Hi, I'd like a small, flat pneumatic parallel jaw gripper in the range. We sell through dealers, and their customers build assembly machines with very little height between the slide or wrist and the fixture. They screw their own fingers to the jaws and need both jaws to close on the same centre. Plan on 1,000 a year. The dealers do the servicing, so they must be able to take play out of the jaws and change seals with hand tools. It needs our name and type on it, plus room for a serial number.

Each jaw travels 12.7 mm from jaws touching, at 50 mm/s, and pushes 80 N at 6.9 bar, opening as well as closing, on fingers reaching up to 40 mm from the jaw. Payload is 0.8 kg, held by friction. Parts should be centred within 0.05 mm either way at the jaws. One jaw will sometimes run into something fixed and take the whole push; that mustn't damage the gripper. Keep it within 110 mm long, 36 mm from mounting face to jaw face and 26 mm thick, open or shut, not counting fingers and air fittings. 200 g at most. It works in clean indoor cells at 5 to 60 °C, all shift long.

It has to fit what customers already have. The base takes four 6-32 UNC screws on 38.1 x 15.9 mm and two 1/8 in dowels on a diagonal, 19 mm apart lengthwise and 15.9 mm across. Fingers go on with a 5-40 UNC screw, a 1/8 in dowel and another 5-40 screw, in line at 6.35 mm pitch, the first 6.35 mm from where the jaws meet. Air comes through two M5 ports from an outside four-way valve, dry and filtered to 40 microns. For delicate parts they turn it down to 0.35 bar.

---

**Getting 80 N a side into 36 mm of height**

The height limit decides the layout. A wedge pulled by a piston at right angles to the jaws is the usual compact answer. At 45 degrees the slope is 12.7 mm high and the piston behind it travels another 12.7 mm, 25.4 mm together. That leaves 10.6 mm for jaws standing proud, a piston and an end cover, and a piston that short would tilt. So the cylinder lies along the body, directly behind the jaws.

One piston driving both jaws would have to give 160 N. At 0.69 MPa that is 232 mm², a 17.2 mm bore even without friction. Two pistons need only 12.7 mm each: 0.69 x 126.7 mm² = 87 N, which leaves 7 N for friction. The layout below comes to 32.6 mm high with the small bore, so the larger one would make it 37.1 mm. Two 12.7 mm bores side by side would take 25.4 of the 26 mm of thickness before any wall. The two pistons therefore share one bore, end to end. Air between them opens the jaws and air behind them closes them, with the same area both ways.

Neither piston has a rod. A 1/8 in dowel pressed into each jaw reaches through a slot in the bore wall into the middle of its piston, which is unpressurised between two seals. The seals must never reach the slot. Their grooves stand 30.2 mm apart, 0.6 mm clear of the slot at either end of travel, and that makes the piston 33.8 mm long. Half the body is then 0.1 + 33.8 + 12.7 + 0.5 for the stop pad + 2.1 for the plug = 49.2 mm, so the length is 98.4 mm.

Even if the piston's force sat at the pin's very tip, 11.9 mm from the jaw's back, the pin would bend at 87 x 11.9 / 3.14 = 330 MPa. With its jaw blocked, the other piston's 87 N joins in through the racks described below, at most 2.9 mm from the jaw's back: 87 x (11.9 + 2.9) / 3.14 = 410 MPa. At 60 HRC a dowel yields only above 1,000 MPa, so it carries that push; its fatigue at the press fit is still to be tested.

**Holding a jaw straight under a 40 mm finger**

The finger force acts 63.1 mm from the bore axis, so 80 N makes a couple of up to 5,050 N·mm on the jaw. In a plain slide with friction 0.1, and with the reactions at the very ends of a 33.4 mm jaw, only 87 / (1 + 0.2 x 63.1 / 33.4) = 63 N would reach the fingertip. The jaws have to roll.

Each jaw has a 90 degree V-ridge on both sides, facing a grooved rail. Between them runs a cage with nine 1.5 x 1.5 mm rollers on each flank, at 2.5 mm pitch. The squares of the roller distances in a row add up to 375 mm², so an end roller takes 5,050 x 10 x √2 / (2 x 375) = 95 N. If one jaw hits something fixed, both pistons push on it. The second piston's force arrives through the rack, 51.9 mm from the fingertip, so the couple is about 87 x (63.1 + 51.9) = 10,000 N·mm and the end roller takes 189 N. A hardened track dents at about 430 N.

Aluminium would not carry such contacts, and a steel body would weigh nearly three times as much as an aluminium one. So the body is 7075-T6 with four separate O1 rails, hardened and ground, in milled pockets. The two rails on the port side are gibs. Their pockets are 0.2 mm deeper, and three M3 set screws behind each rail take out play. Three 4-40 screws cross the channel and tie its walls together against that push. The jaw ends are stepped to pass over them.

A cage moves half as far as its jaw, so it shifts 6.35 mm along it. The stops on the jaw leave 27.4 mm for a 20.8 mm cage, 0.25 mm more than it needs. They also stop a cage that creeps on short strokes.

**Making both jaws agree**

Each drive pin also hooks into a rack, and both racks mesh with one idle pinion. The racks lie flat in a T-slot between the jaws and the bore, trapped under the channel walls. The pinion has module 0.5 and 14 teeth. The number must be even: with an odd one, two identical racks would hold the jaws a quarter of a pitch, 0.39 mm, off centre.

When one jaw is blocked, 87 N passes through the teeth, or 87 x 3.5 = 305 N·mm. At the pinion's root, with a form factor of 0.36, that is about 87 / (2.4 x 0.5 x 0.36) = 200 MPa, while the core of case-hardened 16MnCr5 yields at about 600 MPa. The racks never act as stops. The jaws meet each other when shut, and the pistons meet the end plugs when open.

Lost motion adds up from the tooth backlash, the rack backs, the pin eyes and the pinion's journal to about 0.12 mm from jaw to jaw. The work can sit 0.03 mm either side of centre.

**Air through one block**

Both M5 ports are in one side face, clear of the base. The middle one feeds the space between the pistons. The other feeds a 3 mm gallery beside the bore, drilled from one end and shut by a pressed ball, with a slanted 1 mm hole to each plug recess. This saves an outside pipe to the second end.

A 0.5 mm throttle behind each port meters the exhaust. Choked air leaves it at about 0.196 mm² x 0.8 x 200 m/s = 31 cm³/s, which over two pistons limits the jaws to 0.12 m/s. The piston seals are nitrile O-rings with a thin 1 mm cord, squeezed only 10 percent so that they move at low pressure. Split PTFE guide rings keep the piston's metal about 0.1 mm off the bore. There are no cables, only the customer's two tubes.

**Making 1,000 a year**

The body is milled from bar, its bore honed, then hard anodised. An extrusion would give the channel, but the pockets, T-slot and bore would still need cutting in true position to each other. Jaws are milled from O1, with only the ridges hardened so that the finger threads stay tough. Pistons, plugs and the axle are turned, and the pinion is hobbed. Racks start as laser-cut blanks. The cages are moulded in acetal, since each has 18 windows with snap lips and we need 4,000. The left half is the right half turned about the pinion's axis, so every paired piece serves both sides. Rollers, dowels, O-rings, guide rings, retaining rings, screws and the ball are bought.

**Building and stripping it**

The ball, rails and slack gib screws go in first, then the pistons from the ends. The racks drop through the channel and shift sideways under its walls. The axle is pressed in next, and with both racks against the ends of their slot the pinion drops onto it timed. The jaws with their pins follow, then the middle cross screw, which also keeps the pinion on its axle. Loaded cages slide in from the ends, then come the cage stops and the end screws. The gib screws are set until the play has just gone, and the plugs, their rings and the two labels go on last.

Taking out play needs only a hex key on the port side and fresh thread locker. Changing piston seals is a longer job: plugs, end screws, cage stops, cages and jaws come out before a threaded M3 rod can pull the pistons.

**Against the brief**

- Size: met, 98.4 x 32.6 x 23.2 mm with the nameplate, against 110 x 36 x 26 mm; the open jaws span 92.2 mm.
- Mass: met. Added up, it is about 121 g for the body with its fixed parts + 2 x 27 g for the jaws with their racks and pistons + 3 g for the pinion and cages = 178 g, under 200 g.
- Travel: met, 12.7 mm a jaw, from touching.
- 80 N each way at 6.9 bar: to be tested; 87 N is there before friction. If the seals and guides take more than 7 N of it, the bore must grow.
- 50 mm/s: to be tested; the throttles allow 0.12 m/s.
- Payload: to be tested along with the grip. At 80 N and friction 0.2, 2 x 80 x 0.2 / (0.8 x 9.81) gives a factor of four.
- Full push on one jaw: to be tested, because the knock itself is not in my figures. Under the steady push the end rollers take 189 N against 430 N, the drive pin 410 MPa and the pinion's root 200 MPa.
- Centring: 0.03 mm either way on nominal fits; to be tested.
- Working at 0.35 bar: to be tested. The piston has only 4.4 N there. If its two O-rings hold it back, low-friction lip seals must replace them.
- 5 to 60 °C: to be tested. At 60 °C the body outgrows the steel guide by about 15.1 x 12e-6 x 40 = 0.007 mm, which shows as play; at 5 °C the guide tightens by about 0.003 mm.
- All-shift running: wear on dry air and the drive pins' fatigue to be tested.
- Mounting, fingers and ports: met, with four 6-32 screws on 38.1 x 15.9 mm, 1/8 in dowels 19 x 15.9 mm apart, 5-40, dowel and 5-40 at 6.35 mm pitch, and two M5 ports.
- Marking: there is room, on a 32 x 16 mm nameplate and a separate 30.6 x 5.3 mm serial strip. The name and type still have to be put on the drawn plate.
- Service with hand tools: met for play; to be tried by a dealer for seals.

One weak spot I can't accept. There is no spring, so on its own the gripper loses its grip when the air goes, and 0.8 kg can fall on someone's hand. A bought double pilot-operated check valve with a hand vent must therefore come in the box, to lock the air in; it isn't in the model yet. It goes into the customer's two tubes, fixed to the slide or wrist close to the ports, so it adds nothing to the gripper's 178 g. The instructions must say to hold the part up and open the vent before stripping the gripper, and to keep hands from under a held part, because locked air still leaks away slowly.

Before release we must test how long the valve holds and whether it still opens at 0.35 bar. Until it is shown to open there, machines that grip only at 0.35 bar leave it out: 4.4 N a jaw holds at most 2 x 4.4 x 0.2 / 9.81 = 0.18 kg. A machine that switches between low and full pressure has no proven lock until then. If the valve stays shut at 0.35 bar, we need one with a lower pilot pressure.

I accept some other weak spots. The channel is open and has no wipers, which suits clean cells only. There is no bumper, and the throttles are fixed. The gibs depend on the fitter's feel, and that one stays open: too much preload adds to the end rollers' 189 N, so a torque for the gib screws must be worked out before release. A finger longer than 40 mm loads the end rollers beyond these figures.

design.py (build123d, millimetres) builds the pieces and their assembly, and ends with product, the parts list, where each made piece names the folder of its shop programs. Its other words: bodies: what moves as one, the first standing still; joins: how the copies of a body hold; joints: a tree, each at 0 in the pose drawn; flexible: thin and springy; stops: copies that meet at the end of a range; loops: pins that close a linkage; couples: gears, screws, belts and cables; order: each copy with the way it comes from, and how far; show: about six seconds of the product at work; stands: false if it is held, hung or bolted down; mounted: what a wall, door or bench holds; planet: wheels on a carrier; yearly: how many are made in a year; spec: the ratings, loads, sizes and flows of such a product; drives: what moves each axis; tools: tool points with their payload; tolerances: datums, sizes and fits that matter, by piece. Part 1 of 2:

FILE: design.py
"""Low-profile pneumatic parallel gripper: two opposed pistons, racks and pinion, double-V roller guides.

X runs along the body, Y from the jaw face to the base, Z through the thickness.
"""
import math

from build123d import *


ROOT2 = math.sqrt(2)

# Travel
STROKE = 12.7  # of each jaw
OPENING = 6

# Threads: major diameter, pitch, tap drill
UNC_4_40 = (2.845, 0.635, 2.25)
UNC_5_40 = (3.175, 0.635, 2.55)
UNC_6_32 = (3.505, 0.794, 2.7)
M1_6, M3, M5 = (1.6, 0.35, 1.25), (3, 0.5, 2.5), (5, 0.8, 4.2)
DOWEL_D = 3.175  # 1/8 in dowel, H7

# Body
BODY_L, BODY_H, BODY_T = 98.4, 28.6, 22.2
BODY_CORNER_R, BODY_EDGE = 0.6, 0.3
CHANNEL_W, CHANNEL_DEPTH = 8, 8.8
GUIDE_Y, GROOVE_APEX = 3.2, 7  # jaw face to the line of the guides; the V-grooves let the cages in from the ends
RELIEF_D = 13.5  # lets the T-slot cutters and the pinion in
POCKET_W, POCKET_L, POCKET_END_R = 4.6, 34.7, 6  # takes a raceway; its ends are the cutter's run-out
GIB_TRAVEL = 0.2  # the port side's pockets are so much deeper: their raceways are gibs, set by screws
GIB_SCREW_PITCH, GIB_SCREW_L = 11.5, 3  # three M3 set screws behind each gib
RACK_SLOT_W, RACK_SLOT_H, RACK_FLOOR = 13.2, 2.8, 9.25  # T-slot, sunk into the channel floor
RACK_SLOT_OVER = 0.3  # past the open position; with both racks against its ends, the pinion drops in timed
PIN_SLOT_W, PIN_SLOT_OVER = 3.4, 0.1  # longer than the stroke at each end, so that it is no stop
SCALLOP_D, SCALLOP_DEPTH = 10, 0.3  # in the bore along each pin slot: a seal passes without touching the slot's edge
SCALLOP_RAMP, SCALLOP_OVER = 0.6, 0.4  # it ramps out, to end so far beyond the slot
BORE_D, BORE_Y = 12.7, BODY_H - 9.5  # H7, honed to Ra 0.2
BORE_LEAD, SEAL_LEAD_ANGLE = 0.6, 30  # lead-in for the seals
RECESS_D, RECESS_LEAD = 16.8, 0.2
RECESS_DEPTH, PLUG_SEAT_D = 2.7, 16.2  # stepped by a cone, so that the plug's seal passes the ring groove untouched
RING_GROOVE_D, RING_GROOVE_W, RING_LIP = 17.5, 0.45, 0.55
GALLERY_R, GALLERY_ANGLE = 11.4, 47  # closing air to both ends; its place about the bore
GALLERY_D, GALLERY_L = 3, 88  # from the right end
BALL_D, BALL_SEAT_D, BALL_SEAT_DEPTH = 3.5, 3.46, 5  # shuts the gallery
LINK_D, LINK_R, LINK_ANGLE, LINK_L = 1, 7.45, 20, 9.5  # slanted hole from each recess floor into the gallery
NOTCH_W, NOTCH_DEPTH, NOTCH_R = 1.5, 0.25, (5.3, 7.3)  # from the link's mouth to the bore; it ends short of where a seal meets the lead-in
PORT_THREAD, PORT_DEPTH = 4.4, 5.6  # M5 x 0.8 air ports, for push-in fittings with 4 of thread and 10 across flats
PORT_Y, CLOSE_PORT_X = 12.6, 38  # the opening port is at mid-length
FEED_D, CLOSE_FEED_Y, CLOSE_FEED_L, OPEN_FEED_Y = 1.2, 11.15, 11.2, 14.2  # on from the ports' floors
THROTTLE_D, THROTTLE_L = 0.5, 2  # one behind each port meters the exhaust: a jaw reaches 0.12 m/s at most
MOUNT_PITCH_X, MOUNT_PITCH_Z, MOUNT_THREAD, MOUNT_DEPTH = 38.1, 15.9, 5.5, 7  # 6-32 UNC in the base
MOUNT_DOWEL_X, MOUNT_DOWEL_DEPTH = 9.5, 5
SCREW_CLEAR_D, SCREW_SEAT_D, SCREW_SEAT_DEPTH = 3.05, 5, 2
AXLE_HOLE_D, AXLE_HOLE_DEPTH, AXLE_HOLE_LEAD = 5, 2.7, 0.15  # H7, blind
HOLE_LEAD = 0.3  # chamfer at a hole's mouth
REAM_SHORT, REAM_STOCK = 0.5, 0.2  # a blind reamed hole ends in a short step at the drill's size
DRILL_POINT, JIG_DRILL_POINT = 140, 118

# Jaw
JAW_L, JAW_T, JAW_PROUD = 33.4, 5.6, 4
JAW_EDGE = 0.25
JAW_BACK, JAW_STEP_Y, JAW_STEPS = 6.35, 1.5, (2.4, 2.9)  # the inner and the outer step clear the screws and the pinion's hub
RIDGE_APEX, RIDGE_CREST, RIDGE_RELIEF = 4.05, 3.9, 0.25  # 90 degree V on both sides
RIDGE_RUN_IN, RIDGE_RUN_IN_L = 0.1, 0.3  # off the flanks where the cages enter
LUG_L, LUG_R = 0.7, 1  # behind each ridge's inner end; it stops a cage that creeps inward
FINGER_PITCH, FINGER_LEAD = 6.35, 0.15  # 5-40 UNC, 1/8 in dowel, 5-40 UNC
FINGER_THREAD, FINGER_DEPTH = 4.4, 5.4
FINGER_REACH = 40  # the longest finger, from the jaw to where it grips
PIN_D, PIN_L, PIN_EDGE, PIN_SEAT = DOWEL_D, 15.9, 0.25, 4  # 1/8 x 5/8 in dowel
PIN_X = 17  # from the jaw's inner end
PIN_HOLE_D = PIN_D - 0.015  # press fit in the jaw, ground; the piston traps the pin
PIN_SLIP_D = 3.3  # loose in the piston, so that bore and jaw guide need not be in line
PIN_EYE_D = PIN_D + 0.015  # sliding fit in the rack

# Cage stop on the jaw's outer end, and its screw
STOP_T, STOP_PLAY, STOP_HOLE_D = 1.2, 0.05, 1.8
STOP_EAR = 3.6  # from its middle; the ears end clear of the channel's walls
STOP_SCREW_L, STOP_HEAD_D, STOP_HEAD_RIM, STOP_KEY = 4, 3, 0.15, 0.9
STOP_THREAD, STOP_DEPTH = 3.5, 4.2

# Roller guide: 80 N on a 40 mm finger puts 95 N on the end rollers, which dent at 430 N
ROLLER_D, ROLLER_L, ROLLER_EDGE = 1.5, 1.5, 0.1
ROLLERS, ROLLER_PITCH, ROLLER_START = 9, 2.5, 0.1  # on each flank; start: down the flank from the V's apex
RACE_L = 41.1
RACE_W, RACE_H, RACE_EDGE = POCKET_W - 0.03, 3.5, 0.3  # a solid rail, ground on its tracks, sides and back
POCKET_SIDE_BAND, RACE_SIDE_BAND = 0.012, 0.003  # plus or minus, on each side face: every rail slides in every pocket
RACE_RELIEF_W, RACE_RELIEF_DEPTH = 1.5, 1.7  # between the tracks, for the wheel
RACE_TAPER = 1  # off the back at each end, to lie in the pocket's run-out
RACE_RUN_IN, RACE_RUN_IN_L = 0.25, 1.5
CAGE_L, CAGE_FOOT, CAGE_LIP = 20.8, 2.95, 3.85  # its edge fills the gap between jaw and wall
CAGE_T, CAGE_W, CAGE_TOP = 1, 6.2, 5.35
CAGE_NOSE_L, CAGE_NOSE_LEG = 1.3, 2  # its V runs on past the edges that meet the stops
WINDOW_PLAY, WINDOW_LIP, CAGE_FILLET = 0.1, 0.05, 0.2  # a roller snaps in between an outer and an inner pair of lips

# Piston
PISTON_D, PISTON_L, PISTON_EDGE = BORE_D - 0.2, 33.8, 0.2  # only its guide rings and seals touch the bore
PISTON_PAD_D, PISTON_PAD = 5.5, 0.5
PISTON_HOLE_DEPTH, PISTON_HOLE_LEAD = 6, 0.6  # blind, so that the pin cannot leave its jaw
PISTON_WAIST_D, PISTON_WAIST = 8, (3.5, 9)
PULL_THREAD, PULL_DEPTH = 4.5, 5.5  # M3 in the outer end, for the rod that sets its depth and pulls it out
CLOCK_D, CLOCK_R, CLOCK_DEPTH = 1.5, 3.8, 2.5  # takes that rod's peg, which turns the pin's hole to the slot
SEAL_BORE, SEAL_CORD = 10.8, 1
SEAL_GROOVE_D, SEAL_GROOVE_W = 10.9, 1.3
SEAL_MARGIN = 0.6  # from a groove to the pin's slot at the end of the stroke
BAND_BORE, BAND_T, BAND_W, BAND_GAP, BAND_X = 10.66, 1, 4, 0.8, 12.1  # guide ring
BAND_GROOVE_W = BAND_W + 0.2

# End plug and its ring
PLUG_L, PLUG_BOSS_D, PLUG_EDGE = 2.5, 14.6, 0.2
PLUG_RIM, PLUG_FLANGE, PLUG_PLAY = 1.6, 0.55, 0.08  # its flange lies in the recess's cone
PLUG_CUP_D = 13  # takes the piston's end
PLUG_SEAL_BORE, PLUG_SEAL_CORD, PLUG_SPIGOT_D = 14.5, 1, 14.6
RING_T, RING_WALL, RING_GAP, RING_GAP_ANGLE = 0.4, 1, 2.8, 50

# Racks and pinion: 0.12 of lost motion from jaw to jaw, so the work is centred within 0.03 either way
MODULE, TEETH, SHIFT, PRESSURE_ANGLE, BACKLASH = 0.5, 14, 0.35, 20, 0.02  # the backlash comes off the pinion only
GEAR_T, GEAR_PLAY, RACK_PLAY = 2.7, 0.05, 0.015  # beside the gears; behind a rack
PINION_T = 2.4  # narrower than the racks: the jaws pass over its teeth also when it lies against the middle screw
PINION_BORE, PINION_LEAD = 3, 0.3
HUB_D, HUB_L = 4.4, 2.05  # ends just under the middle screw, which keeps the pinion on its axle
RACK_L, RACK_EYE_SIDE, RACK_GUSSET_L, RACK_GUSSET_R = 35, 3.4, 11, 4  # its back bridges the relief over the whole stroke
RACK_TOE = 1.5  # its back runs on past the eye, so that it cannot swing; the toe has the round of the slot's end
RACK_EYE_CUT, RACK_EYE_GAP = 1.2, 2.2  # the eye is open on its far side, so that the rack passes the channel
RACK_EASE, RACK_EASE_L = 0.1, 12  # off the back near the eye, where the pin guides it
RACK_GAPS = range(-2, 11)  # counted from the one that faces the pinion when the jaws are shut
AXLE_SHANK_D, AXLE_PILOT_D, AXLE_PILOT_L = AXLE_HOLE_D + 0.03, 4.6, 0.6
AXLE_JOURNAL_D, AXLE_JOURNAL_L, AXLE_EDGE = PINION_BORE - 0.015, 2.9, 0.15
AXLE_NECK_D, AXLE_NECK_L, AXLE_HEAD_D, AXLE_HEAD_T = 2, 0.8, 2.8, 0.6  # for a forked puller

# Preload screw, 4-40 UNC x 3/4 low head; the three tie the walls against the gibs' push
SCREW_L, SCREW_HEAD_D, SCREW_HEAD_T, SCREW_KEY, SCREW_EDGE = 19.05, 4.65, 1.42, 1.27, 0.25
GIB_SCREW_KEY, GIB_SCREW_SOCKET, GIB_SCREW_EDGE = 1.5, 1.2, 0.35  # ISO 4026

# Nameplate and foil strip
PLATE_L, PLATE_W, PLATE_T, PLATE_R = 32, 16, 1, 0.3
PLATE_X, PLATE_Y = 5, 19.6
FOIL_L, FOIL_W, FOIL_T, FOIL_HOLE_D, FOIL_Y = 30.6, 5.3, 0.1, 3, 3

# Places that follow
SCREW_PITCH = JAW_L + STROKE
SCREW_XS = (-SCREW_PITCH, 0, SCREW_PITCH)
RACE_X, RACE_BACK, RACE_V = SCREW_PITCH / 2, RIDGE_APEX + RACE_H, ROLLER_D * ROOT2
POCKET_FLOORS = (RACE_BACK, -RACE_BACK - GIB_TRAVEL)
GIB_SCREW_XS = [side * RACE_X + k * GIB_SCREW_PITCH for side in (-1, 1) for k in (-1, 0, 1)]
RIDGE_FROM, RIDGE_TO = JAW_STEPS[0], JAW_L - JAW_STEPS[1]
RIDGE_ROOT = (RIDGE_APEX - JAW_T / 2 + RIDGE_RELIEF, JAW_T / 2 - RIDGE_RELIEF)  # bottom of its relief, from the guide line
LUG_Y = RIDGE_ROOT[0] + RIDGE_CREST - RIDGE_ROOT[1]  # where the relief's slope reaches the lug's top
STOP_Y = (JAW_STEP_Y + JAW_BACK) / 2
PIN_SLOT_X, PIN_SLOT_L = PIN_X + STROKE / 2, STROKE + 2 * PIN_SLOT_OVER + PIN_SLOT_W
SCALLOP_L, SCALLOP_OFF = PIN_SLOT_L + 2 * SCALLOP_OVER, (BORE_D - SCALLOP_D) / 2 - 0.01  # it starts just inside the bore
SCALLOP = [(-SCALLOP_L / 2, SCALLOP_OFF), (SCALLOP_RAMP - SCALLOP_L / 2, SCALLOP_OFF + SCALLOP_DEPTH),
           (SCALLOP_L / 2 - SCALLOP_RAMP, SCALLOP_OFF + SCALLOP_DEPTH), (SCALLOP_L / 2, SCALLOP_OFF)]  # along the slot, off the bore's axis
RACK_SLOT_L = 2 * (PIN_X + STROKE + RACK_TOE + RACK_SLOT_OVER) + RACK_SLOT_W
SEAL_SLOPE = math.tan(math.radians(SEAL_LEAD_ANGLE))
RECESS_FLOOR = BODY_L / 2 - RECESS_DEPTH
CONE_FROM = RING_LIP + RING_GROOVE_W  # depths in the recess
CONE_TO = CONE_FROM + (RECESS_D - PLUG_SEAT_D) / 2 / SEAL_SLOPE
GALLERY_Y = BORE_Y - GALLERY_R * math.cos(math.radians(GALLERY_ANGLE))
GALLERY_Z = GALLERY_R * math.sin(math.radians(GALLERY_ANGLE))
BALL_DEPTH = BALL_SEAT_DEPTH - math.sqrt(BALL_D**2 - GALLERY_D**2) / 2  # pressed down to the step
PORTS = ((CLOSE_PORT_X, PORT_Y), (0, PORT_Y))
PORT_FLOOR = PORT_DEPTH - BODY_T / 2
OUTWARD = Vector(0, GALLERY_Y - BORE_Y, GALLERY_Z) / GALLERY_R
AIR_HOLES = [  # start, way, diameter, length: the closing feed, the two throttles, the links
    (Vector(CLOSE_PORT_X, CLOSE_FEED_Y, PORT_FLOOR), Vector(0, 0, 1), FEED_D, CLOSE_FEED_L),
    (Vector(CLOSE_PORT_X, CLOSE_FEED_Y, PORT_FLOOR + CLOSE_FEED_L), Vector(0, 0, 1), THROTTLE_D, THROTTLE_L),
    (Vector(0, OPEN_FEED_Y, PORT_FLOOR), Vector(0, 0, 1), THROTTLE_D, THROTTLE_L),
    *[(Vector(side * RECESS_FLOOR, BORE_Y, 0) + OUTWARD * LINK_R,
       Vector(-side * math.cos(math.radians(LINK_ANGLE)), 0, 0) + OUTWARD * math.sin(math.radians(LINK_ANGLE)),
       LINK_D, LINK_L) for side in (-1, 1)]]
MOUNT_HOLES = [(a * MOUNT_PITCH_X / 2, b * MOUNT_PITCH_Z / 2) for a, b in ((-1, -1), (1, -1), (1, 1), (-1, 1))]
MOUNT_DOWELS = [(a * MOUNT_DOWEL_X, a * MOUNT_PITCH_Z / 2) for a in (-1, 1)]
FINGER_SCREW_XS, FINGER_DOWEL_X = (FINGER_PITCH, 3 * FINGER_PITCH), 2 * FINGER_PITCH
SEAL_X = (PIN_SLOT_L + STROKE + SEAL_GROOVE_W) / 2 + SEAL_MARGIN
PLUG_X = BODY_L / 2 - RING_LIP - RING_T - PLUG_RIM  # its inner face, when the air holds it out against its ring
PLUG_CUP_DEPTH = PIN_X + STROKE + PISTON_L / 2 + PISTON_PAD - PLUG_X  # its floor is the opening stop
PITCH_R, TOOTH_PITCH = MODULE * TEETH / 2, MODULE * math.pi
PINION_TIP_R = PITCH_R + MODULE * (1 + SHIFT)
RACK_LINE = PITCH_R + MODULE * SHIFT
RACK_BACK = RACK_SLOT_W / 2 - RACK_PLAY
RACK_TOE_END = (RACK_TOE + math.sqrt((RACK_BACK - RACK_EASE) ** 2 - (CHANNEL_W / 2) ** 2), CHANNEL_W / 2)
ROLLER_XS = [(k - (ROLLERS - 1) / 2) * ROLLER_PITCH for k in range(ROLLERS)]

ON_BASE = (Align.CENTER, Align.CENTER, Align.MIN)


def on_flank(down, out):
    """(y, z) from the guide line of a point so far down the ridge's flank from its apex, and so far out from it."""
    return ((down + out) / ROOT2, RIDGE_APEX + (out - down) / ROOT2)


def point_length(d, angle=DRILL_POINT):
    """Length of a drill's point."""
    return d / 2 / math.tan(math.radians(angle / 2))


def drilled_profile(d, depth, lead=0):
    """Half section (radius, depth) of a hole drilled in the jig."""
    mouth = [(d / 2 + lead, 0), (d / 2, lead)] if lead else [(d / 2, 0)]
    return [(0, 0), *mouth, (d / 2, depth), (0, depth + point_length(d, JIG_DRILL_POINT))]


def tapped_profile(thread, thread_depth, depth, lead=HOLE_LEAD, pointed=True):
    """Half section (radius, depth) of a blind tapped hole."""
    r, core = thread[0] / 2, thread[2] / 2
    return [(0, 0), (r + lead, 0), (r, lead), (r, thread_depth), (core, thread_depth), (core, depth),
            (0, depth + pointed * point_length(2 * core))]


def reamed_profile(d, depth, lead=HOLE_LEAD):
    """Half section (radius, depth) of a blind reamed hole with a flat floor."""
    r, core = d / 2, pilot_drill(d) / 2
    return [(0, 0), (r + lead, 0), (r, lead), (r, depth - REAM_SHORT), (core, depth - REAM_SHORT),
            (core, depth), (0, depth)]


def pilot_drill(d):
    """The stock drill that goes before a reamer."""
    return round((d - REAM_STOCK) * 20) / 20


def turned(profile):
    """A solid of revolution about Z from its half section (radius, z)."""
    with BuildPart(mode=Mode.PRIVATE) as solid:
        with BuildSketch(Plane.XZ):
            Polygon(*profile, align=None)
        revolve(axis=Axis.Z)
    return solid.part


def into(at, way):
    """The place of a hole that starts at a point and runs that way."""
    return Plane(origin=at, z_dir=way).location


def make_body():
    """Origin: the middle of the jaw face."""
    recess, groove, seat, bore = RECESS_D / 2, RING_GROOVE_D / 2, PLUG_SEAT_D / 2, BORE_D / 2
    half_bore = turned([
        (0, 0), (recess + RECESS_LEAD, 0), (recess, RECESS_LEAD), (recess, RING_LIP), (groove, RING_LIP),
        (groove, CONE_FROM), (recess, CONE_FROM), (seat, CONE_TO), (seat, RECESS_DEPTH),
        (bore + BORE_LEAD * SEAL_SLOPE, RECESS_DEPTH), (bore, RECESS_DEPTH + BORE_LEAD), (bore, BODY_L / 2), (0, BODY_L / 2)])
    cross_hole = turned([
        (0, 0), (SCREW_SEAT_D / 2, 0), (SCREW_SEAT_D / 2, SCREW_SEAT_DEPTH), (SCREW_CLEAR_D / 2, SCREW_SEAT_DEPTH),
        (SCREW_CLEAR_D / 2, BODY_T / 2), (UNC_4_40[0] / 2, BODY_T / 2), (UNC_4_40[0] / 2, BODY_T), (0, BODY_T)])
    gib_hole = turned(drilled_profile(M3[0], BODY_T / 2 - RACE_BACK, HOLE_LEAD))
    port = turned(tapped_profile(M5, PORT_THREAD, PORT_DEPTH, pointed=False))
    gallery = [turned(drilled_profile(*step)) for step in ((BALL_SEAT_D, BALL_SEAT_DEPTH, HOLE_LEAD), (GALLERY_D, GALLERY_L))]
    air_holes = [(into(start - way * NOTCH_DEPTH, way), turned(drilled_profile(size, length + NOTCH_DEPTH))) for start, way, size, length in AIR_HOLES]
    mount_hole = turned(tapped_profile(UNC_6_32, MOUNT_THREAD, MOUNT_DEPTH))
    dowel_hole = turned(reamed_profile(DOWEL_D, MOUNT_DOWEL_DEPTH))
    axle_hole = turned(reamed_profile(AXLE_HOLE_D, AXLE_HOLE_DEPTH, AXLE_HOLE_LEAD))
    with BuildPart() as scallop:
        for x, off in SCALLOP:
            with BuildSketch(Plane.YZ.offset(x)):
                with Locations((BORE_Y - off, 0)):
                    Circle(SCALLOP_D / 2)
        loft(ruled=True)
    with BuildPart() as body:
        with BuildSketch():
            with Locations((0, BODY_H / 2)):
                RectangleRounded(BODY_L, BODY_H, BODY_CORNER_R)
        extrude(amount=BODY_T / 2, both=True)
        chamfer(body.edges().group_by(Axis.Z)[0] + body.edges().group_by(Axis.Z)[-1], BODY_EDGE)

        # jaw channel with a V-groove and two raceway pockets in each wall
        with BuildSketch(Plane.YZ):
            Rectangle(CHANNEL_DEPTH, CHANNEL_W, align=(Align.MIN, Align.CENTER))
            mouth = GROOVE_APEX - CHANNEL_W / 2
            Polygon((GUIDE_Y + mouth, CHANNEL_W / 2), (GUIDE_Y, GROOVE_APEX), (GUIDE_Y - mouth, CHANNEL_W / 2), align=None)
            mirror(about=Plane.XZ)
        extrude(amount=BODY_L / 2, both=True, mode=Mode.SUBTRACT)
        with BuildSketch(Plane.XZ.offset(-GUIDE_Y)):
            with Locations(*[(side * RACE_X, z - math.copysign(POCKET_END_R, z)) for side in (-1, 1) for z in POCKET_FLOORS]):
                SlotCenterToCenter(POCKET_L, 2 * POCKET_END_R)
        extrude(amount=POCKET_W / 2, both=True, mode=Mode.SUBTRACT)

        # relief, rack slot, pin slots and axle hole
        floor = Plane.XZ.offset(-RACK_FLOOR)
        with BuildSketch(floor):
            Circle(RELIEF_D / 2)
        extrude(amount=RACK_FLOOR, mode=Mode.SUBTRACT)
        with BuildSketch(floor):
            SlotOverall(RACK_SLOT_L, RACK_SLOT_W)
        extrude(amount=RACK_SLOT_H, mode=Mode.SUBTRACT)
        with BuildSketch(floor):
            with GridLocations(2 * PIN_SLOT_X, 0, 2, 1):
                SlotOverall(PIN_SLOT_L, PIN_SLOT_W)
        extrude(amount=RACK_FLOOR - BORE_Y, mode=Mode.SUBTRACT)
        with Locations(into((0, RACK_FLOOR, 0), (0, 1, 0))):
            add(axle_hole, mode=Mode.SUBTRACT)

        # cylinder bore with the plug recesses and the scallops at the pin slots
        with Locations(*[into((side * BODY_L / 2, BORE_Y, 0), (-side, 0, 0)) for side in (-1, 1)]):
            add(half_bore, mode=Mode.SUBTRACT)
        with GridLocations(2 * PIN_SLOT_X, 0, 2, 1):
            add(scallop.part, mode=Mode.SUBTRACT)

        # air gallery, its notches and the ports
        with Locations(into((BODY_L / 2, GALLERY_Y, GALLERY_Z), (-1, 0, 0))):
            for step in gallery:
                add(step, mode=Mode.SUBTRACT)
        with BuildSketch(Plane.YZ.offset(RECESS_FLOOR - NOTCH_DEPTH), Plane.YZ.offset(-RECESS_FLOOR)):
            with Locations((BORE_Y, 0)):
                with PolarLocations(sum(NOTCH_R) / 2, 1, 180 - GALLERY_ANGLE):
                    SlotCenterToCenter(NOTCH_R[1] - NOTCH_R[0], NOTCH_W)
        extrude(amount=NOTCH_DEPTH, mode=Mode.SUBTRACT)
        with Locations(*[(x, y, -BODY_T / 2) for x, y in PORTS]):
            add(port, mode=Mode.SUBTRACT)
        for place, hole in air_holes:
            with Locations(place):
                add(hole, mode=Mode.SUBTRACT)

        # preload screws, gib screws and mounting holes
        with Locations(*[(x, GUIDE_Y, -BODY_T / 2) for x in SCREW_XS]):
            add(cross_hole, mode=Mode.SUBTRACT)
        with Locations(*[(x, GUIDE_Y, -BODY_T / 2) for x in GIB_SCREW_XS]):
            add(gib_hole, mode=Mode.SUBTRACT)
        with Locations(*[into((x, BODY_H, z), (0, -1, 0)) for x, z in MOUNT_HOLES]):
            add(mount_hole, mode=Mode.SUBTRACT)
        with Locations(*[into((x, BODY_H, z), (0, -1, 0)) for x, z in MOUNT_DOWELS]):
            add(dowel_hole, mode=Mode.SUBTRACT)
    return body.part


def make_jaw():
    """Origin: the inner end, level with the body's jaw face."""
    finger_hole = turned(tapped_profile(UNC_5_40, FINGER_THREAD, FINGER_DEPTH, FINGER_LEAD))
    dowel_hole = turned(reamed_profile(DOWEL_D, FINGER_DEPTH, FINGER_LEAD))
    pin_hole = turned([(0, 0), (PIN_HOLE_D / 2 + HOLE_LEAD, 0), (PIN_HOLE_D / 2, HOLE_LEAD), (PIN_HOLE_D / 2, PIN_SEAT), (0, PIN_SEAT)])
    stop_holes = [turned(drilled_profile(*step)) for step in ((M1_6[0], STOP_THREAD), (M1_6[2], STOP_DEPTH))]
    flank = [(RIDGE_APEX - RIDGE_CREST, RIDGE_CREST), RIDGE_ROOT, (RIDGE_ROOT[0] + RIDGE_RELIEF, JAW_T / 2)]
    with BuildPart() as run_in:
        for x, off in ((RIDGE_TO - RIDGE_RUN_IN_L, 0), (RIDGE_TO, RIDGE_RUN_IN)):
            with BuildSketch(Plane.YZ.offset(x)):
                root = RIDGE_ROOT[0] * ROOT2
                corners = [on_flank(-off, -off), on_flank(root, -off), on_flank(root, RIDGE_RELIEF), on_flank(RIDGE_RELIEF, RIDGE_RELIEF * 2)]
                Polygon(*[(GUIDE_Y + y, z) for y, z in corners], *[(GUIDE_Y - y, z) for y, z in corners[:0:-1]], align=None)
        loft(ruled=True)
        mirror(about=Plane.XY)
    with BuildPart() as lugs:
        with BuildSketch(Plane.YZ.offset(RIDGE_FROM)):
            Polygon((GUIDE_Y + flank[2][0], JAW_T / 2), (JAW_BACK, JAW_T / 2), (JAW_BACK, RIDGE_CREST), (GUIDE_Y + LUG_Y, RIDGE_CREST), align=None)
            mirror(about=Plane.XZ)
        extrude(amount=LUG_L + LUG_R)
        with BuildSketch():
            with Locations((RIDGE_FROM + LUG_L, GUIDE_Y + RIDGE_ROOT[0])):
                RectangleRounded(JAW_T, JAW_T, LUG_R, align=Align.MIN)
        extrude(amount=RIDGE_CREST, both=True, mode=Mode.SUBTRACT)
    with BuildPart() as jaw:
        with BuildSketch(Plane.YZ):
            Polygon((-JAW_PROUD, 0), (JAW_BACK, 0), (JAW_BACK, JAW_T / 2),
                    *[(GUIDE_Y + y, z) for y, z in reversed(flank)], *[(GUIDE_Y - y, z) for y, z in flank],
                    (-JAW_PROUD, JAW_T / 2), align=None)
            mirror(about=Plane.XZ)
        extrude(amount=JAW_L)
        chamfer(jaw.faces().sort_by(Axis.Y)[0].edges(), JAW_EDGE)
        with BuildSketch():
            for end, step in zip((0, JAW_L), JAW_STEPS):
                with Locations((end, JAW_STEP_Y)):
                    Rectangle(2 * step, JAW_BACK, align=(Align.CENTER, Align.MIN))
        extrude(amount=RIDGE_CREST, both=True, mode=Mode.SUBTRACT)
        add(lugs.part)
        add(run_in.part, mode=Mode.SUBTRACT)
        with Locations(*[into((x, -JAW_PROUD, 0), (0, 1, 0)) for x in FINGER_SCREW_XS]):
            add(finger_hole, mode=Mode.SUBTRACT)
        with Locations(into((FINGER_DOWEL_X, -JAW_PROUD, 0), (0, 1, 0))):
            add(dowel_hole, mode=Mode.SUBTRACT)
        with Locations(into((PIN_X, JAW_BACK, 0), (0, -1, 0))):
            add(pin_hole, mode=Mode.SUBTRACT)
        with Locations(into((RIDGE_TO, STOP_Y, 0), (-1, 0, 0))):
            for step in stop_holes:
                add(step, mode=Mode.SUBTRACT)
    return jaw.part


def stop_outline():
    """Clockwise from the back, about its screw; the ears stand in the way of the cages' edges."""
    back = JAW_BACK - STOP_Y
    root = GUIDE_Y + RIDGE_ROOT[0] - STOP_Y
    half = [(STOP_EAR, back), (STOP_EAR, root + STOP_EAR - RIDGE_ROOT[1]), (RIDGE_ROOT[1], root), (RIDGE_ROOT[1], STOP_PLAY - back)]
    return [*half, *[(-x, y) for x, y in reversed(half)]]


def make_cage_stop():
    """Origin on its screw, on the face that lies on the jaw; its front edge lies along the jaw's step and keeps it from turning."""
    with BuildPart() as stop:
        with BuildSketch():
            Polygon(*reversed(stop_outline()), align=None)
        extrude(amount=STOP_T)
        with Locations((0, 0, STOP_T)):
            CounterSinkHole(STOP_HOLE_D / 2, STOP_HEAD_D / 2 + STOP_HEAD_RIM, counter_sink_angle=90)
    return stop.part


def make_piston():
    """Axis Z, origin on the pin hole; the pad on the +Z end is the opening stop."""
    pin_hole = turned(drilled_profile(PIN_SLIP_D, PISTON_HOLE_DEPTH, PISTON_HOLE_LEAD))
    pull_hole = turned(tapped_profile(M3, PULL_THREAD, PULL_DEPTH))
    clock_hole = turned(drilled_profile(CLOCK_D, CLOCK_DEPTH))
    waist = (PISTON_WAIST_D, sum(PISTON_WAIST) / 2, PISTON_WAIST[1] - PISTON_WAIST[0])
    with BuildPart() as piston:
        Cylinder(PISTON_D / 2, PISTON_L)
        chamfer(piston.edges().filter_by(GeomType.CIRCLE), PISTON_EDGE)
        with Locations((0, 0, PISTON_L / 2)):
            Cylinder(PISTON_PAD_D / 2, PISTON_PAD, align=ON_BASE)
        with BuildSketch(Plane.XZ):
            for size, at, width in ((SEAL_GROOVE_D, SEAL_X, SEAL_GROOVE_W), (BAND_BORE, BAND_X, BAND_GROOVE_W), waist):
                with Locations((size / 2, -at), (size / 2, at)):
                    Rectangle(PISTON_D, width, align=(Align.MIN, Align.CENTER))
        revolve(axis=Axis.Z, mode=Mode.SUBTRACT)
        with Locations(into((0, -PISTON_D / 2, 0), (0, 1, 0))):
            add(pin_hole, mode=Mode.SUBTRACT)
        with Locations(into((0, 0, PISTON_L / 2 + PISTON_PAD), (0, 0, -1))):
            add(pull_hole, mode=Mode.SUBTRACT)
        with Locations(into((0, -CLOCK_R, PISTON_L / 2), (0, 0, -1))):
            add(clock_hole, mode=Mode.SUBTRACT)
    return piston.part


def plug_outline():
    """(radius, z) from the inner face to the flange's back."""
    spigot, flange, shoulder = PLUG_SPIGOT_D / 2, (PLUG_SEAT_D - PLUG_PLAY) / 2, PLUG_RIM - PLUG_FLANGE
    rim = (RECESS_D - 2 * PLUG_PLAY) / 2
    return [(spigot - PLUG_EDGE, 0), (spigot, PLUG_EDGE), (spigot, shoulder), (flange, shoulder),
            (rim, shoulder + (rim - flange) / SEAL_SLOPE), (rim, PLUG_RIM)]


def make_end_plug():
    """Axis Z, origin on the inner face; its seal lies round the spigot, between the flange and the recess's floor."""
    boss, cup = PLUG_BOSS_D / 2, PLUG_CUP_D / 2
    with BuildPart() as plug:
        with BuildSketch(Plane.XZ):
            Polygon((0, PLUG_CUP_DEPTH), (cup, PLUG_CUP_DEPTH), (cup, 0), *plug_outline(), (boss, PLUG_RIM),
                    (boss, PLUG_L - PLUG_EDGE), (boss - PLUG_EDGE, PLUG_L), (0, PLUG_L), align=None)
        revolve(axis=Axis.Z)
    return plug.part


def make_rack():
    """Origin: the pin's eye, on the underside. The teeth point to -Y."""
    tip, eased, slope = RACK_LINE - MODULE, RACK_BACK - RACK_EASE, math.tan(math.radians(PRESSURE_ANGLE))
    mouth, floor, root = TOOTH_PITCH / 4 + MODULE * slope, TOOTH_PITCH / 4 - 1.25 * MODULE * slope, RACK_LINE + 1.25 * MODULE
    with BuildPart() as rack:
        with BuildSketch() as outline:
            with BuildLine():
                Polyline((RACK_TOE, eased), (-RACK_EASE_L, eased), (-RACK_EASE_L - RACK_EASE, RACK_BACK), (-RACK_L, RACK_BACK), (-RACK_L, tip),
                         (-RACK_GUSSET_L, tip), (-RACK_EYE_SIDE, -RACK_EYE_CUT), (RACK_EYE_SIDE, -RACK_EYE_CUT), RACK_TOE_END)
                RadiusArc((RACK_TOE, eased), RACK_TOE_END, eased)
            make_face()
            fillet(outline.vertices().sort_by_distance((-RACK_GUSSET_L, tip))[0], RACK_GUSSET_R)
            Rectangle(RACK_EYE_GAP, RACK_EYE_CUT, align=(Align.CENTER, Align.MAX), mode=Mode.SUBTRACT)
            with Locations(*[(-PIN_X - k * TOOTH_PITCH, 0) for k in RACK_GAPS]):
                Polygon((-mouth, tip), (mouth, tip), (floor, root), (-floor, root), align=None, mode=Mode.SUBTRACT)
        extrude(amount=GEAR_T)
        with Locations((0, 0, GEAR_T)):
            CounterSinkHole(PIN_EYE_D / 2, PIN_EYE_D / 2 + HOLE_LEAD, counter_sink_angle=90)
    return rack.part


def make_pinion():
    """Axis Z, a tooth on +X; the teeth are chamfered at z = 0, where they enter the racks."""
    pressure = math.radians(PRESSURE_ANGLE)
    base_r, root_r = PITCH_R * math.cos(pressure), PITCH_R - MODULE * (1.25 - SHIFT)
    thickness = TOOTH_PITCH / 2 + 2 * SHIFT * MODULE * math.tan(pressure) - BACKLASH
    lead = turned([(PINION_TIP_R - 2 * PINION_LEAD, -PINION_LEAD), (PINION_TIP_R + PINION_LEAD, -PINION_LEAD), (PINION_TIP_R + PINION_LEAD, 2 * PINION_LEAD)])

    def at(r, side):
        roll = math.acos(min(base_r / r, 1))
        angle = thickness / (2 * PITCH_R) + math.tan(pressure) - pressure - math.tan(roll) + roll
        return (r * math.cos(angle), side * r * math.sin(angle))

    radii = [base_r + (PINION_TIP_R - base_r) * k / 5 for k in range(6)]
    with BuildSketch() as tooth:
        with BuildLine():
            for side in (-1, 1):
                Line((0, 0), at(base_r, side))
                Spline(*[at(r, side) for r in radii])
            ThreePointArc(at(PINION_TIP_R, -1), (PINION_TIP_R, 0), at(PINION_TIP_R, 1))
        make_face()
    with BuildPart() as pinion:
        with BuildSketch():
            Circle(root_r)
            with PolarLocations(0, TEETH):
                add(tooth.sketch)
        extrude(amount=PINION_T)
        add(lead, mode=Mode.SUBTRACT)
        Cylinder(HUB_D / 2, PINION_T + HUB_L, align=ON_BASE)
        with Locations(into((0, 0, 0), (0, 0, -1))):
            CounterSinkHole(PINION_BORE / 2, PINION_BORE / 2 + AXLE_EDGE, counter_sink_angle=90)
    return pinion.part


def make_pinion_axle():
    """Axis Z, origin level with the rack slot's floor; the pilot stops on the floor of its hole."""
    pilot, shank, journal, neck, head = (size / 2 for size in (AXLE_PILOT_D, AXLE_SHANK_D, AXLE_JOURNAL_D, AXLE_NECK_D, AXLE_HEAD_D))
    step, under_head = AXLE_PILOT_L - AXLE_HOLE_DEPTH, AXLE_JOURNAL_L + AXLE_NECK_L
    with BuildPart() as axle:
        with BuildSketch(Plane.XZ):
            Polygon((0, -AXLE_HOLE_DEPTH), (pilot, -AXLE_HOLE_DEPTH), (pilot, step - (shank - pilot) / 2), (shank, step + (shank - pilot) / 2), (shank, 0),
                    (journal, 0), (journal, AXLE_JOURNAL_L), (neck, AXLE_JOURNAL_L), (neck, under_head), (head, under_head),
                    (head, under_head + AXLE_HEAD_T - AXLE_EDGE), (head - AXLE_EDGE, under_head + AXLE_HEAD_T), (0, under_head + AXLE_HEAD_T), align=None)
        revolve(axis=Axis.Z)
    return axle.part


def make_raceway():
    """A rail along X; origin in the middle of its grooved face, its back toward +Z."""
    end, straight = RACE_L / 2, POCKET_L / 2
    with BuildPart() as groove:
        for x, deeper in ((-end, RACE_RUN_IN), (RACE_RUN_IN_L - end, 0), (end - RACE_RUN_IN_L, 0), (end, RACE_RUN_IN)):
            with BuildSketch(Plane.YZ.offset(x)):
                mouth, relief = RACE_V + deeper, RACE_RELIEF_W / 2
                Polygon((mouth + 1, -1), (relief, mouth - relief), (-relief, mouth - relief), (-mouth - 1, -1), align=None)
        loft(ruled=True)
    with BuildPart() as raceway:
        with BuildSketch(Plane.YZ) as section:
            Rectangle(RACE_W, RACE_H, align=(Align.CENTER, Align.MIN))
            chamfer(section.vertices().group_by(Axis.Y)[-1], RACE_EDGE)
            Rectangle(RACE_RELIEF_W, RACE_RELIEF_DEPTH, align=(Align.CENTER, Align.MIN), mode=Mode.SUBTRACT)
        extrude(amount=end, both=True)
        add(groove.part, mode=Mode.SUBTRACT)
        with BuildSketch(Plane.XZ):
            Polygon((straight, RACE_H), (end, RACE_H - RACE_TAPER), (end, RACE_H), align=None)
            mirror(about=Plane.YZ)
        extrude(amount=RACE_W, both=True, mode=Mode.SUBTRACT)
    return raceway.part


def make_cage():
    """Origin: on the guide line, at mid-length. The V points to +Z."""
    wall = (ROLLER_D - CAGE_T) / 2
    inner = RIDGE_APEX + wall * ROOT2
    outer = inner + CAGE_T * ROOT2
    r, middle, half = ROLLER_D / 2, ROLLER_START + ROLLER_L / 2, (ROLLER_L + WINDOW_PLAY) / 2
    with BuildPart() as draw:  # each window is full width where the mould draws out from behind a pair of lips
        with BuildSketch(Plane.YZ):
            for way in (-1, 1):
                Polygon(*[on_flank(middle + way * down, r + way * out) for down, out in ((0, 0), (half, 0), (half, r), (-r, r))], align=None)
            mirror(about=Plane.YZ)
        extrude(amount=r + WINDOW_PLAY / 2, both=True)
    with BuildPart() as cage:
        with BuildSketch(Plane.YZ) as section:
            Polygon((outer - CAGE_TOP, CAGE_TOP), (0, CAGE_TOP), (0, inner), (inner - CAGE_FOOT, CAGE_FOOT),
                    (CAGE_W / 2, CAGE_FOOT), (CAGE_W / 2, CAGE_LIP), (outer - CAGE_LIP, CAGE_LIP), align=None)
            mirror(about=Plane.YZ)
            fillet(section.vertices().sort_by_distance((0, inner))[0], CAGE_FILLET)
        extrude(amount=CAGE_L / 2 + CAGE_NOSE_L, both=True)
        with BuildSketch(Plane.YZ.offset(CAGE_L / 2), Plane.YZ.offset(-CAGE_L / 2 - CAGE_NOSE_L)):
            Polygon(on_flank(CAGE_NOSE_LEG, 0), (CAGE_W, 0), (CAGE_W, CAGE_LIP), (outer - CAGE_LIP, CAGE_LIP),
                    on_flank(CAGE_NOSE_LEG, wall + CAGE_T), align=None)
            mirror(about=Plane.YZ)
        extrude(amount=CAGE_NOSE_L, mode=Mode.SUBTRACT)
        with Locations(*roller_places()):
            Box(ROLLER_D - 2 * WINDOW_LIP, ROLLER_D, ROLLER_L + WINDOW_PLAY, mode=Mode.SUBTRACT)
            Cylinder((ROLLER_D + WINDOW_PLAY) / 2, ROLLER_L + WINDOW_PLAY, mode=Mode.SUBTRACT)
        with GridLocations(ROLLER_PITCH, 0, ROLLERS, 1):
            add(draw.part, mode=Mode.SUBTRACT)
    return cage.part


def roller_places():
    """The middles of a cage's rollers, each with Z along its axis and Y toward the raceway."""
    y, z = on_flank(ROLLER_START + ROLLER_L / 2, ROLLER_D / 2)
    return [Location((x, side * y, z), (90 - side * 45, 0, 0)) for side in (-1, 1) for x in ROLLER_XS]


def make_nameplate():
    with BuildPart() as plate:
        with BuildSketch():
            RectangleRounded(PLATE_L, PLATE_W, PLATE_R)
        extrude(amount=PLATE_T)
    return plate.part


def make_foil_strip():
    with BuildPart() as foil:
        with BuildSketch():
            Rectangle(FOIL_L, FOIL_W)
            with Locations((0, GUIDE_Y - FOIL_Y)):
                Circle(FOIL_HOLE_D / 2, mode=Mode.SUBTRACT)
        extrude(amount=FOIL_T)
    return foil.part


def make_roller():
    with BuildPart() as roller:
        Cylinder(ROLLER_D / 2, ROLLER_L)
        chamfer(roller.edges().filter_by(GeomType.CIRCLE), ROLLER_EDGE)
    return roller.part


def make_drive_pin():
    with BuildPart() as pin:
        Cylinder(PIN_D / 2, PIN_L, align=ON_BASE)
        chamfer(pin.edges().filter_by(GeomType.CIRCLE), PIN_EDGE)
    return pin.part


def make_gallery_ball():
    with BuildPart() as ball:
        Sphere(BALL_D / 2)
    return ball.part


def make_piston_seal():
    with BuildPart() as seal:
        Torus((SEAL_BORE + SEAL_CORD) / 2, SEAL_CORD / 2)
    return seal.part


def make_guide_ring():
    """Drawn sprung into its groove, with its cut on +X."""
    with BuildPart() as ring:
        with BuildSketch():
            Circle(BAND_BORE / 2 + BAND_T)
            Circle(BAND_BORE / 2, mode=Mode.SUBTRACT)
            Rectangle(BORE_D, BAND_GAP, align=(Align.MIN, Align.CENTER), mode=Mode.SUBTRACT)
        extrude(amount=BAND_W / 2, both=True)
    return ring.part


def make_plug_seal():
    with BuildPart() as seal:
        Torus((PLUG_SEAL_BORE + PLUG_SEAL_CORD) / 2, PLUG_SEAL_CORD / 2)
    return seal.part


def make_retaining_ring():
    """Drawn sprung into its groove, with its gap on +X. Both ends are undercut, for a pick to lever them out."""
    outside, inside = RING_GROOVE_D / 2, RING_GROOVE_D / 2 - RING_WALL
    tip, run = math.sqrt(inside**2 - (RING_GAP / 2) ** 2) + RING_T / 2, 2 * RING_WALL
    with BuildPart() as ring:
        with BuildSketch():
            Circle(outside)
            Circle(inside, mode=Mode.SUBTRACT)
            Rectangle(RING_GROOVE_D, RING_GAP, align=(Align.MIN, Align.CENTER), mode=Mode.SUBTRACT)
            Polygon((tip, RING_GAP / 2), (tip, -RING_GAP / 2), (tip + RING_WALL, -RING_GAP / 2 - run), (tip + RING_WALL, RING_GAP / 2 + run), align=None, mode=Mode.SUBTRACT)
        extrude(amount=RING_T)
    return ring.part


def make_preload_screw():
    """Origin under the head; the shank points to -Z."""
    with BuildPart() as screw:
        Cylinder(SCREW_HEAD_D / 2, SCREW_HEAD_T, align=ON_BASE)
        with Locations((0, 0, -SCREW_L)):
            Cylinder(UNC_4_40[0] / 2, SCREW_L, align=ON_BASE)
        rims = screw.edges().filter_by(GeomType.CIRCLE).sort_by(Axis.Z)
        chamfer([rims[0], rims[-1]], SCREW_EDGE)
        with BuildSketch(Plane.XY.offset(SCREW_HEAD_T)):
            RegularPolygon(SCREW_KEY / 2, 6, major_radius=False)
        extrude(amount=-SCREW_KEY, mode=Mode.SUBTRACT)
    return screw.part


def make_gib_screw():
    """Origin on its top face; the flat point is toward -Z."""
    with BuildPart() as screw:
        with Locations((0, 0, -GIB_SCREW_L)):
            Cylinder(M3[0] / 2, GIB_SCREW_L, align=ON_BASE)
        chamfer(screw.edges().filter_by(GeomType.CIRCLE).sort_by(Axis.Z)[0], GIB_SCREW_EDGE)
        with BuildSketch():
            RegularPolygon(GIB_SCREW_KEY / 2, 6, major_radius=False)
        extrude(amount=-GIB_SCREW_SOCKET, mode=Mode.SUBTRACT)
    return screw.part


def make_stop_screw():
    """Origin on its top face; the shank points to -Z."""
    head, shank = STOP_HEAD_D / 2, M1_6[0] / 2
    with BuildPart() as screw:
        with BuildSketch(Plane.XZ):
            Polygon((0, -STOP_SCREW_L), (shank - STOP_HEAD_RIM, -STOP_SCREW_L), (shank, STOP_HEAD_RIM - STOP_SCREW_L),
                    (shank, shank - head - STOP_HEAD_RIM), (head, -STOP_HEAD_RIM), (head, 0), (0, 0), align=None)
        revolve(axis=Axis.Z)
        with BuildSketch():
            RegularPolygon(STOP_KEY / 2, 6, major_radius=False)
        extrude(amount=-STOP_KEY, mode=Mode.SUBTRACT)
    return screw.part

# Where the copies stand: the left half is the right half turned about the pinion's axis
MID_Z = BODY_T / 2
CENTRE = Location((0, 0, MID_Z))
HALVES = [CENTRE * Rot(0, 180, 0), CENTRE]
ALONG_X, TO_FRONT = Rot(0, 90, 0), Rot(90, 0, 0)
PIN_AT = PIN_X + OPENING
CAGE_AT = (RIDGE_FROM + LUG_L + RIDGE_TO) / 2 + STROKE / 4 + OPENING / 2  # midway between its stops at mid-stroke
GEAR_Y = RACK_FLOOR - GEAR_PLAY
GUIDES = [half * Pos(0, GUIDE_Y, 0) * Rot(turn, 0, 0) for half in HALVES for turn in (0, 180)]
PISTONS = [half * Pos(PIN_AT, BORE_Y, 0) * ALONG_X for half in HALVES]
PLUGS = [half * Pos(PLUG_X, BORE_Y, 0) * ALONG_X for half in HALVES]
STOPS = [half * Pos(OPENING + RIDGE_TO, STOP_Y, 0) * ALONG_X for half in HALVES]
CAGES = [guide * Pos(CAGE_AT, 0, 0) for guide in GUIDES]
PINION_TURN = 90 - math.degrees(OPENING / PITCH_R)

if __name__ == "__main__":
    body, jaw, piston, end_plug = make_body(), make_jaw(), make_piston(), make_end_plug()
    rack, pinion, pinion_axle = make_rack(), make_pinion(), make_pinion_axle()
    raceway, cage, roller = make_raceway(), make_cage(), make_roller()
    nameplate, foil_strip = make_nameplate(), make_foil_strip()
    drive_pin, preload_screw, retaining_ring = make_drive_pin(), make_preload_screw(), make_retaining_ring()
    piston_seal, plug_seal, gallery_ball = make_piston_seal(), make_plug_seal(), make_gallery_ball()
    cage_stop, stop_screw, gib_screw, guide_ring = make_cage_stop(), make_stop_screw(), make_gib_screw(), make_guide_ring()
    assembly = Compound(children=[
        CENTRE * body,  # Body-1
        *[half * Pos(OPENING, 0, 0) * jaw for half in HALVES],  # Jaw
        *[half * Pos(PIN_AT, JAW_BACK - PIN_SEAT + PIN_L, 0) * TO_FRONT * drive_pin for half in HALVES],  # Drive pin
        *[place * piston for place in PISTONS],  # Piston
        *[place * Pos(0, 0, side * SEAL_X) * piston_seal for place in PISTONS for side in (-1, 1)],  # Piston seal
        *[place * Pos(0, 0, side * BAND_X) * guide_ring for place in PISTONS for side in (-1, 1)],  # Guide ring
        *[half * Pos(PIN_AT, GEAR_Y, 0) * TO_FRONT * rack for half in HALVES],  # Rack
        Location((0, GEAR_Y, MID_Z), (90, 0, PINION_TURN)) * pinion,  # Pinion-1
        Location((0, RACK_FLOOR, MID_Z), (90, 0, 0)) * pinion_axle,  # Pinion axle-1
        *[guide * Pos(RACE_X, 0, RIDGE_APEX) * raceway for guide in GUIDES],  # Raceway
        *[Location((x, GUIDE_Y, MID_Z - RACE_BACK - GIB_SCREW_L), (180, 0, 0)) * gib_screw for x in GIB_SCREW_XS],  # Gib screw
        *[place * cage for place in CAGES],  # Cage
        *[place * window * roller for place in CAGES for window in roller_places()],  # Roller
        *[place * cage_stop for place in STOPS],  # Cage stop
        *[place * Pos(0, 0, STOP_T) * stop_screw for place in STOPS],  # Stop screw
        *[Location((x, GUIDE_Y, SCREW_SEAT_DEPTH), (180, 0, 0)) * preload_screw for x in SCREW_XS],  # Preload screw
        *[place * end_plug for place in PLUGS],  # End plug
        *[place * Pos(0, 0, PLUG_RIM - PLUG_FLANGE - PLUG_SEAL_CORD / 2) * plug_seal for place in PLUGS],  # Plug seal
        *[place * Pos(0, 0, PLUG_RIM) * Rot(0, 0, 90 - RING_GAP_ANGLE) * retaining_ring for place in PLUGS],  # Retaining ring
        Location((BODY_L / 2 - BALL_DEPTH, GALLERY_Y, MID_Z + GALLERY_Z)) * gallery_ball,  # Gallery ball-1
        Location((PLATE_X, PLATE_Y, BODY_T)) * nameplate,  # Nameplate-1
        Location((0, FOIL_Y, BODY_T)) * foil_strip,  # Foil strip-1
    ])


# The product: names of copies, axes and ratings
def thread(size, start, end, male=False):
    return {"male": male, "d": size[0], "pitch": size[1], "from": start, "to": end}


def rollers_of(n):
    return [f"Roller-{2 * ROLLERS * (n - 1) + k + 1}" for k in range(2 * ROLLERS)]


def cage_side(c):
    """1 for a cage and raceway in the label side's wall, -1 in the port side's."""
    return round(Plane(GUIDES[c - 1]).z_dir.Z)


SIDES = ((1, "left", -1), (2, "right", 1))  # copy number, name, the way it opens along X
ROLLER_AXES = [  # roller number, cage, its middle, its axis
    (2 * ROLLERS * c + k + 1, c + 1, Plane(place * window).origin, Plane(place * window).z_dir)
    for c, place in enumerate(CAGES) for k, window in enumerate(roller_places())]
CAGE_SIDES = [(2 * n - k, name, way, n) for n, name, way in SIDES for k in (1, 0)]  # cage, side, way, jaw
TRAVEL = [-OPENING, STROKE - OPENING]
PRESSURE, GRIP = 6.9, 80  # bar; newtons on each jaw
PISTON_FORCE = round(PRESSURE / 10 * math.pi * BORE_D**2 / 4)

product = {
    "name": "Low-profile pneumatic parallel gripper",
    "yearly": 1000,
    "pieces": {
        "Body": {"folder": "body", "material": "aluminium 7075-T6", "finish": "#8f8b80 hard anodised aluminium",
                 "threads": [*[thread(UNC_4_40, [x, GUIDE_Y, BODY_T / 2], [x, GUIDE_Y, CHANNEL_W / 2]) for x in SCREW_XS],
                             *[thread(M3, [x, GUIDE_Y, -BODY_T / 2], [x, GUIDE_Y, POCKET_FLOORS[1]]) for x in GIB_SCREW_XS]]},
        "Jaw": {"folder": "jaw", "material": "tool steel O1", "finish": "nickel"},
        "Piston": {"folder": "piston", "material": "aluminium 6061-T6", "finish": "anodised aluminium"},
        "End plug": {"folder": "end_plug", "material": "aluminium 6061-T6", "finish": "#9c9688 anodised aluminium"},
        "Rack": {"folder": "rack", "material": "case-hardening steel 16MnCr5", "finish": "ground steel"},
        "Pinion": {"folder": "pinion", "material": "case-hardening steel 16MnCr5", "finish": "ground steel"},
        "Pinion axle": {"folder": "pinion_axle", "material": "tool steel O1", "finish": "ground steel"},
        "Raceway": {"folder": "raceway", "material": "tool steel O1", "finish": "ground steel"},
        "Cage": {"folder": "cage", "material": "acetal (POM)", "finish": "#85827a plastic"},
        "Cage stop": {"folder": "cage_stop", "material": "stainless steel 304", "finish": "stainless steel"},
        "Nameplate": {"folder": "nameplate", "material": "aluminium 5052-H32", "finish": "#3d3d39 anodised aluminium"},
        "Foil strip": {"folder": "foil_strip", "material": "PET", "finish": "#a9a9a4 plastic"},
        "Roller": {"bought": "bearing roller 1.5 x 1.5, grade G2", "material": "bearing steel 100Cr6, hardened, 60 HRC", "finish": "ground steel", "grams": 0.02},
        "Drive pin": {"bought": "hardened dowel pin 1/8 x 5/8 in, ASME B18.8.2", "material": "hardened steel, 60 HRC", "finish": "ground steel", "grams": 0.98},
        "Gallery ball": {"bought": "BALL 3.5"},
        "Piston seal": {"bought": "ORING 10.8x1", "material": "rubber NBR", "finish": "black rubber"},
        "Guide ring": {"bought": "piston guide ring, filled PTFE, split, for a 12.7 bore, 4 x 1", "material": "PTFE", "finish": "#6b5a45 plastic", "grams": 0.4, "flexible": True},
        "Plug seal": {"bought": "ORING 14.5x1", "material": "rubber NBR", "finish": "black rubber"},
        "Retaining ring": {"bought": "bore circlip, plain flat wire ring with removal notches, coiled to size, 16.8 x 0.4, groove 17.5 x 0.45", "material": "spring steel", "finish": "blackened spring steel", "grams": 0.15, "flexible": True},
        "Preload screw": {"bought": "low head socket cap screw 4-40 UNC x 3/4 in with locking patch", "material": "alloy steel", "finish": "blackened steel", "grams": 1,
                          "threads": [thread(UNC_4_40, [0, 0, 0], [0, 0, -SCREW_L], male=True)]},
        "Gib screw": {"bought": "ISO4026 M3x3", "finish": "blackened steel"},  # set with removable thread locker
        "Stop screw": {"bought": "countersunk socket screw M1.6 x 4 with locking patch", "material": "alloy steel", "finish": "blackened steel", "grams": 0.07,
                       "threads": [thread(M1_6, [0, 0, -STOP_T], [0, 0, -STOP_SCREW_L], male=True)]},
    },
    "bodies": {
        "frame": ["Body-1"],
        **{f"{name} jaw": [f"Jaw-{n}", f"Drive pin-{n}", f"Rack-{n}", f"Cage stop-{n}", f"Stop screw-{n}"] for n, name, _ in SIDES},  # the rack is only hooked on the pin
        **{f"{name} piston": [f"Piston-{n}", *[f"{ring}-{2 * n - k}" for ring in ("Piston seal", "Guide ring") for k in (1, 0)]] for n, name, _ in SIDES},
        "pinion": ["Pinion-1"],
        **{f"cage {c}": [f"Cage-{c}"] for c, *_ in CAGE_SIDES},
        **{f"roller {r}": [f"Roller-{r}"] for r, *_ in ROLLER_AXES},
    },
    "joins": [
        *[[f"Drive pin-{n}", f"Jaw-{n}", "press"] for n, *_ in SIDES],
        ["Pinion axle-1", "Body-1", "press"],
        ["Gallery ball-1", "Body-1", "press"],
        ["Nameplate-1", "Body-1", "glue"],
        ["Foil strip-1", "Body-1", "glue"],
    ],
    "joints": [
        *[{"name": f"{name} jaw", "type": "slide", "on": "frame", "moves": f"{name} jaw", "at": [way * PIN_AT, GUIDE_Y, MID_Z], "axis": [way, 0, 0], "range": TRAVEL} for _, name, way in SIDES],
        *[{"name": f"{name} piston", "type": "slide", "on": "frame", "moves": f"{name} piston", "at": [way * PIN_AT, BORE_Y, MID_Z], "axis": [way, 0, 0], "range": TRAVEL} for _, name, way in SIDES],
        {"name": "pinion", "type": "hinge", "on": "frame", "moves": "pinion", "at": [0, GEAR_Y - GEAR_T / 2, MID_Z], "axis": [0, 1, 0]},
        *[{"name": f"cage {c}", "type": "slide", "on": "frame", "moves": f"cage {c}", "at": [way * CAGE_AT, GUIDE_Y, MID_Z], "axis": [way, 0, 0], "range": [end / 2 for end in TRAVEL]} for c, _, way, _ in CAGE_SIDES],
        *[{"name": f"roller {r}", "type": "hinge", "on": f"cage {c}", "moves": f"roller {r}", "at": list(at), "axis": list(axis)} for r, c, at, axis in ROLLER_AXES],
    ],
    "loops": [{"between": [f"{name} jaw", f"{name} piston"], "at": [way * PIN_AT, BORE_Y, MID_Z], "axis": [0, 1, 0]} for _, name, way in SIDES],
    "stops": [
        {"joint": "left jaw", "at": TRAVEL[0], "between": ["Jaw-1", "Jaw-2"]},
        *[{"joint": f"{name} jaw", "at": TRAVEL[1], "between": [f"Piston-{n}", f"End plug-{n}"]} for n, name, _ in SIDES],
    ],
    "couples": [
        {"follows": "pinion", "drive": "left jaw", "ratio": math.degrees(1 / PITCH_R), "between": ["Pinion-1", "Rack-1"]},
        {"follows": "right jaw", "drive": "pinion", "ratio": math.radians(PITCH_R), "between": ["Rack-2", "Pinion-1"]},
        *[{"follows": f"cage {c}", "drive": f"{name} jaw", "ratio": 0.5, "friction": True, "planet": True, "between": [rollers_of(c)[0], f"Raceway-{c}"]} for c, name, _, n in CAGE_SIDES],
        *[{"follows": f"roller {r}", "drive": f"{name} jaw", "ratio": math.degrees(1 / ROLLER_D), "friction": True, "planet": True, "between": [f"Roller-{r}", f"Jaw-{n}"]}
          for c, name, _, n in CAGE_SIDES for r, cage, *_ in ROLLER_AXES if cage == c],
    ],
    # Air, 0.35 to 6.9 bar from an outside four-way valve: the middle port opens, the other shuts. There are no electrics.
    "drives": [{"joint": f"{name} jaw", "by": ["Body-1", f"Piston-{n}"], "rated": GRIP, "peak": PISTON_FORCE, "speed": 50} for n, name, _ in SIDES],
    "tools": [{"on": "Jaw-1", "at": [-OPENING - FINGER_DOWEL_X, -JAW_PROUD - FINGER_REACH, MID_Z], "payload_kg": 0.8}],  # at the tip of the user's finger
    "stands": False, "mounted": ["Body-1"],  # at work its base is screwed and dowelled to a wrist or slide
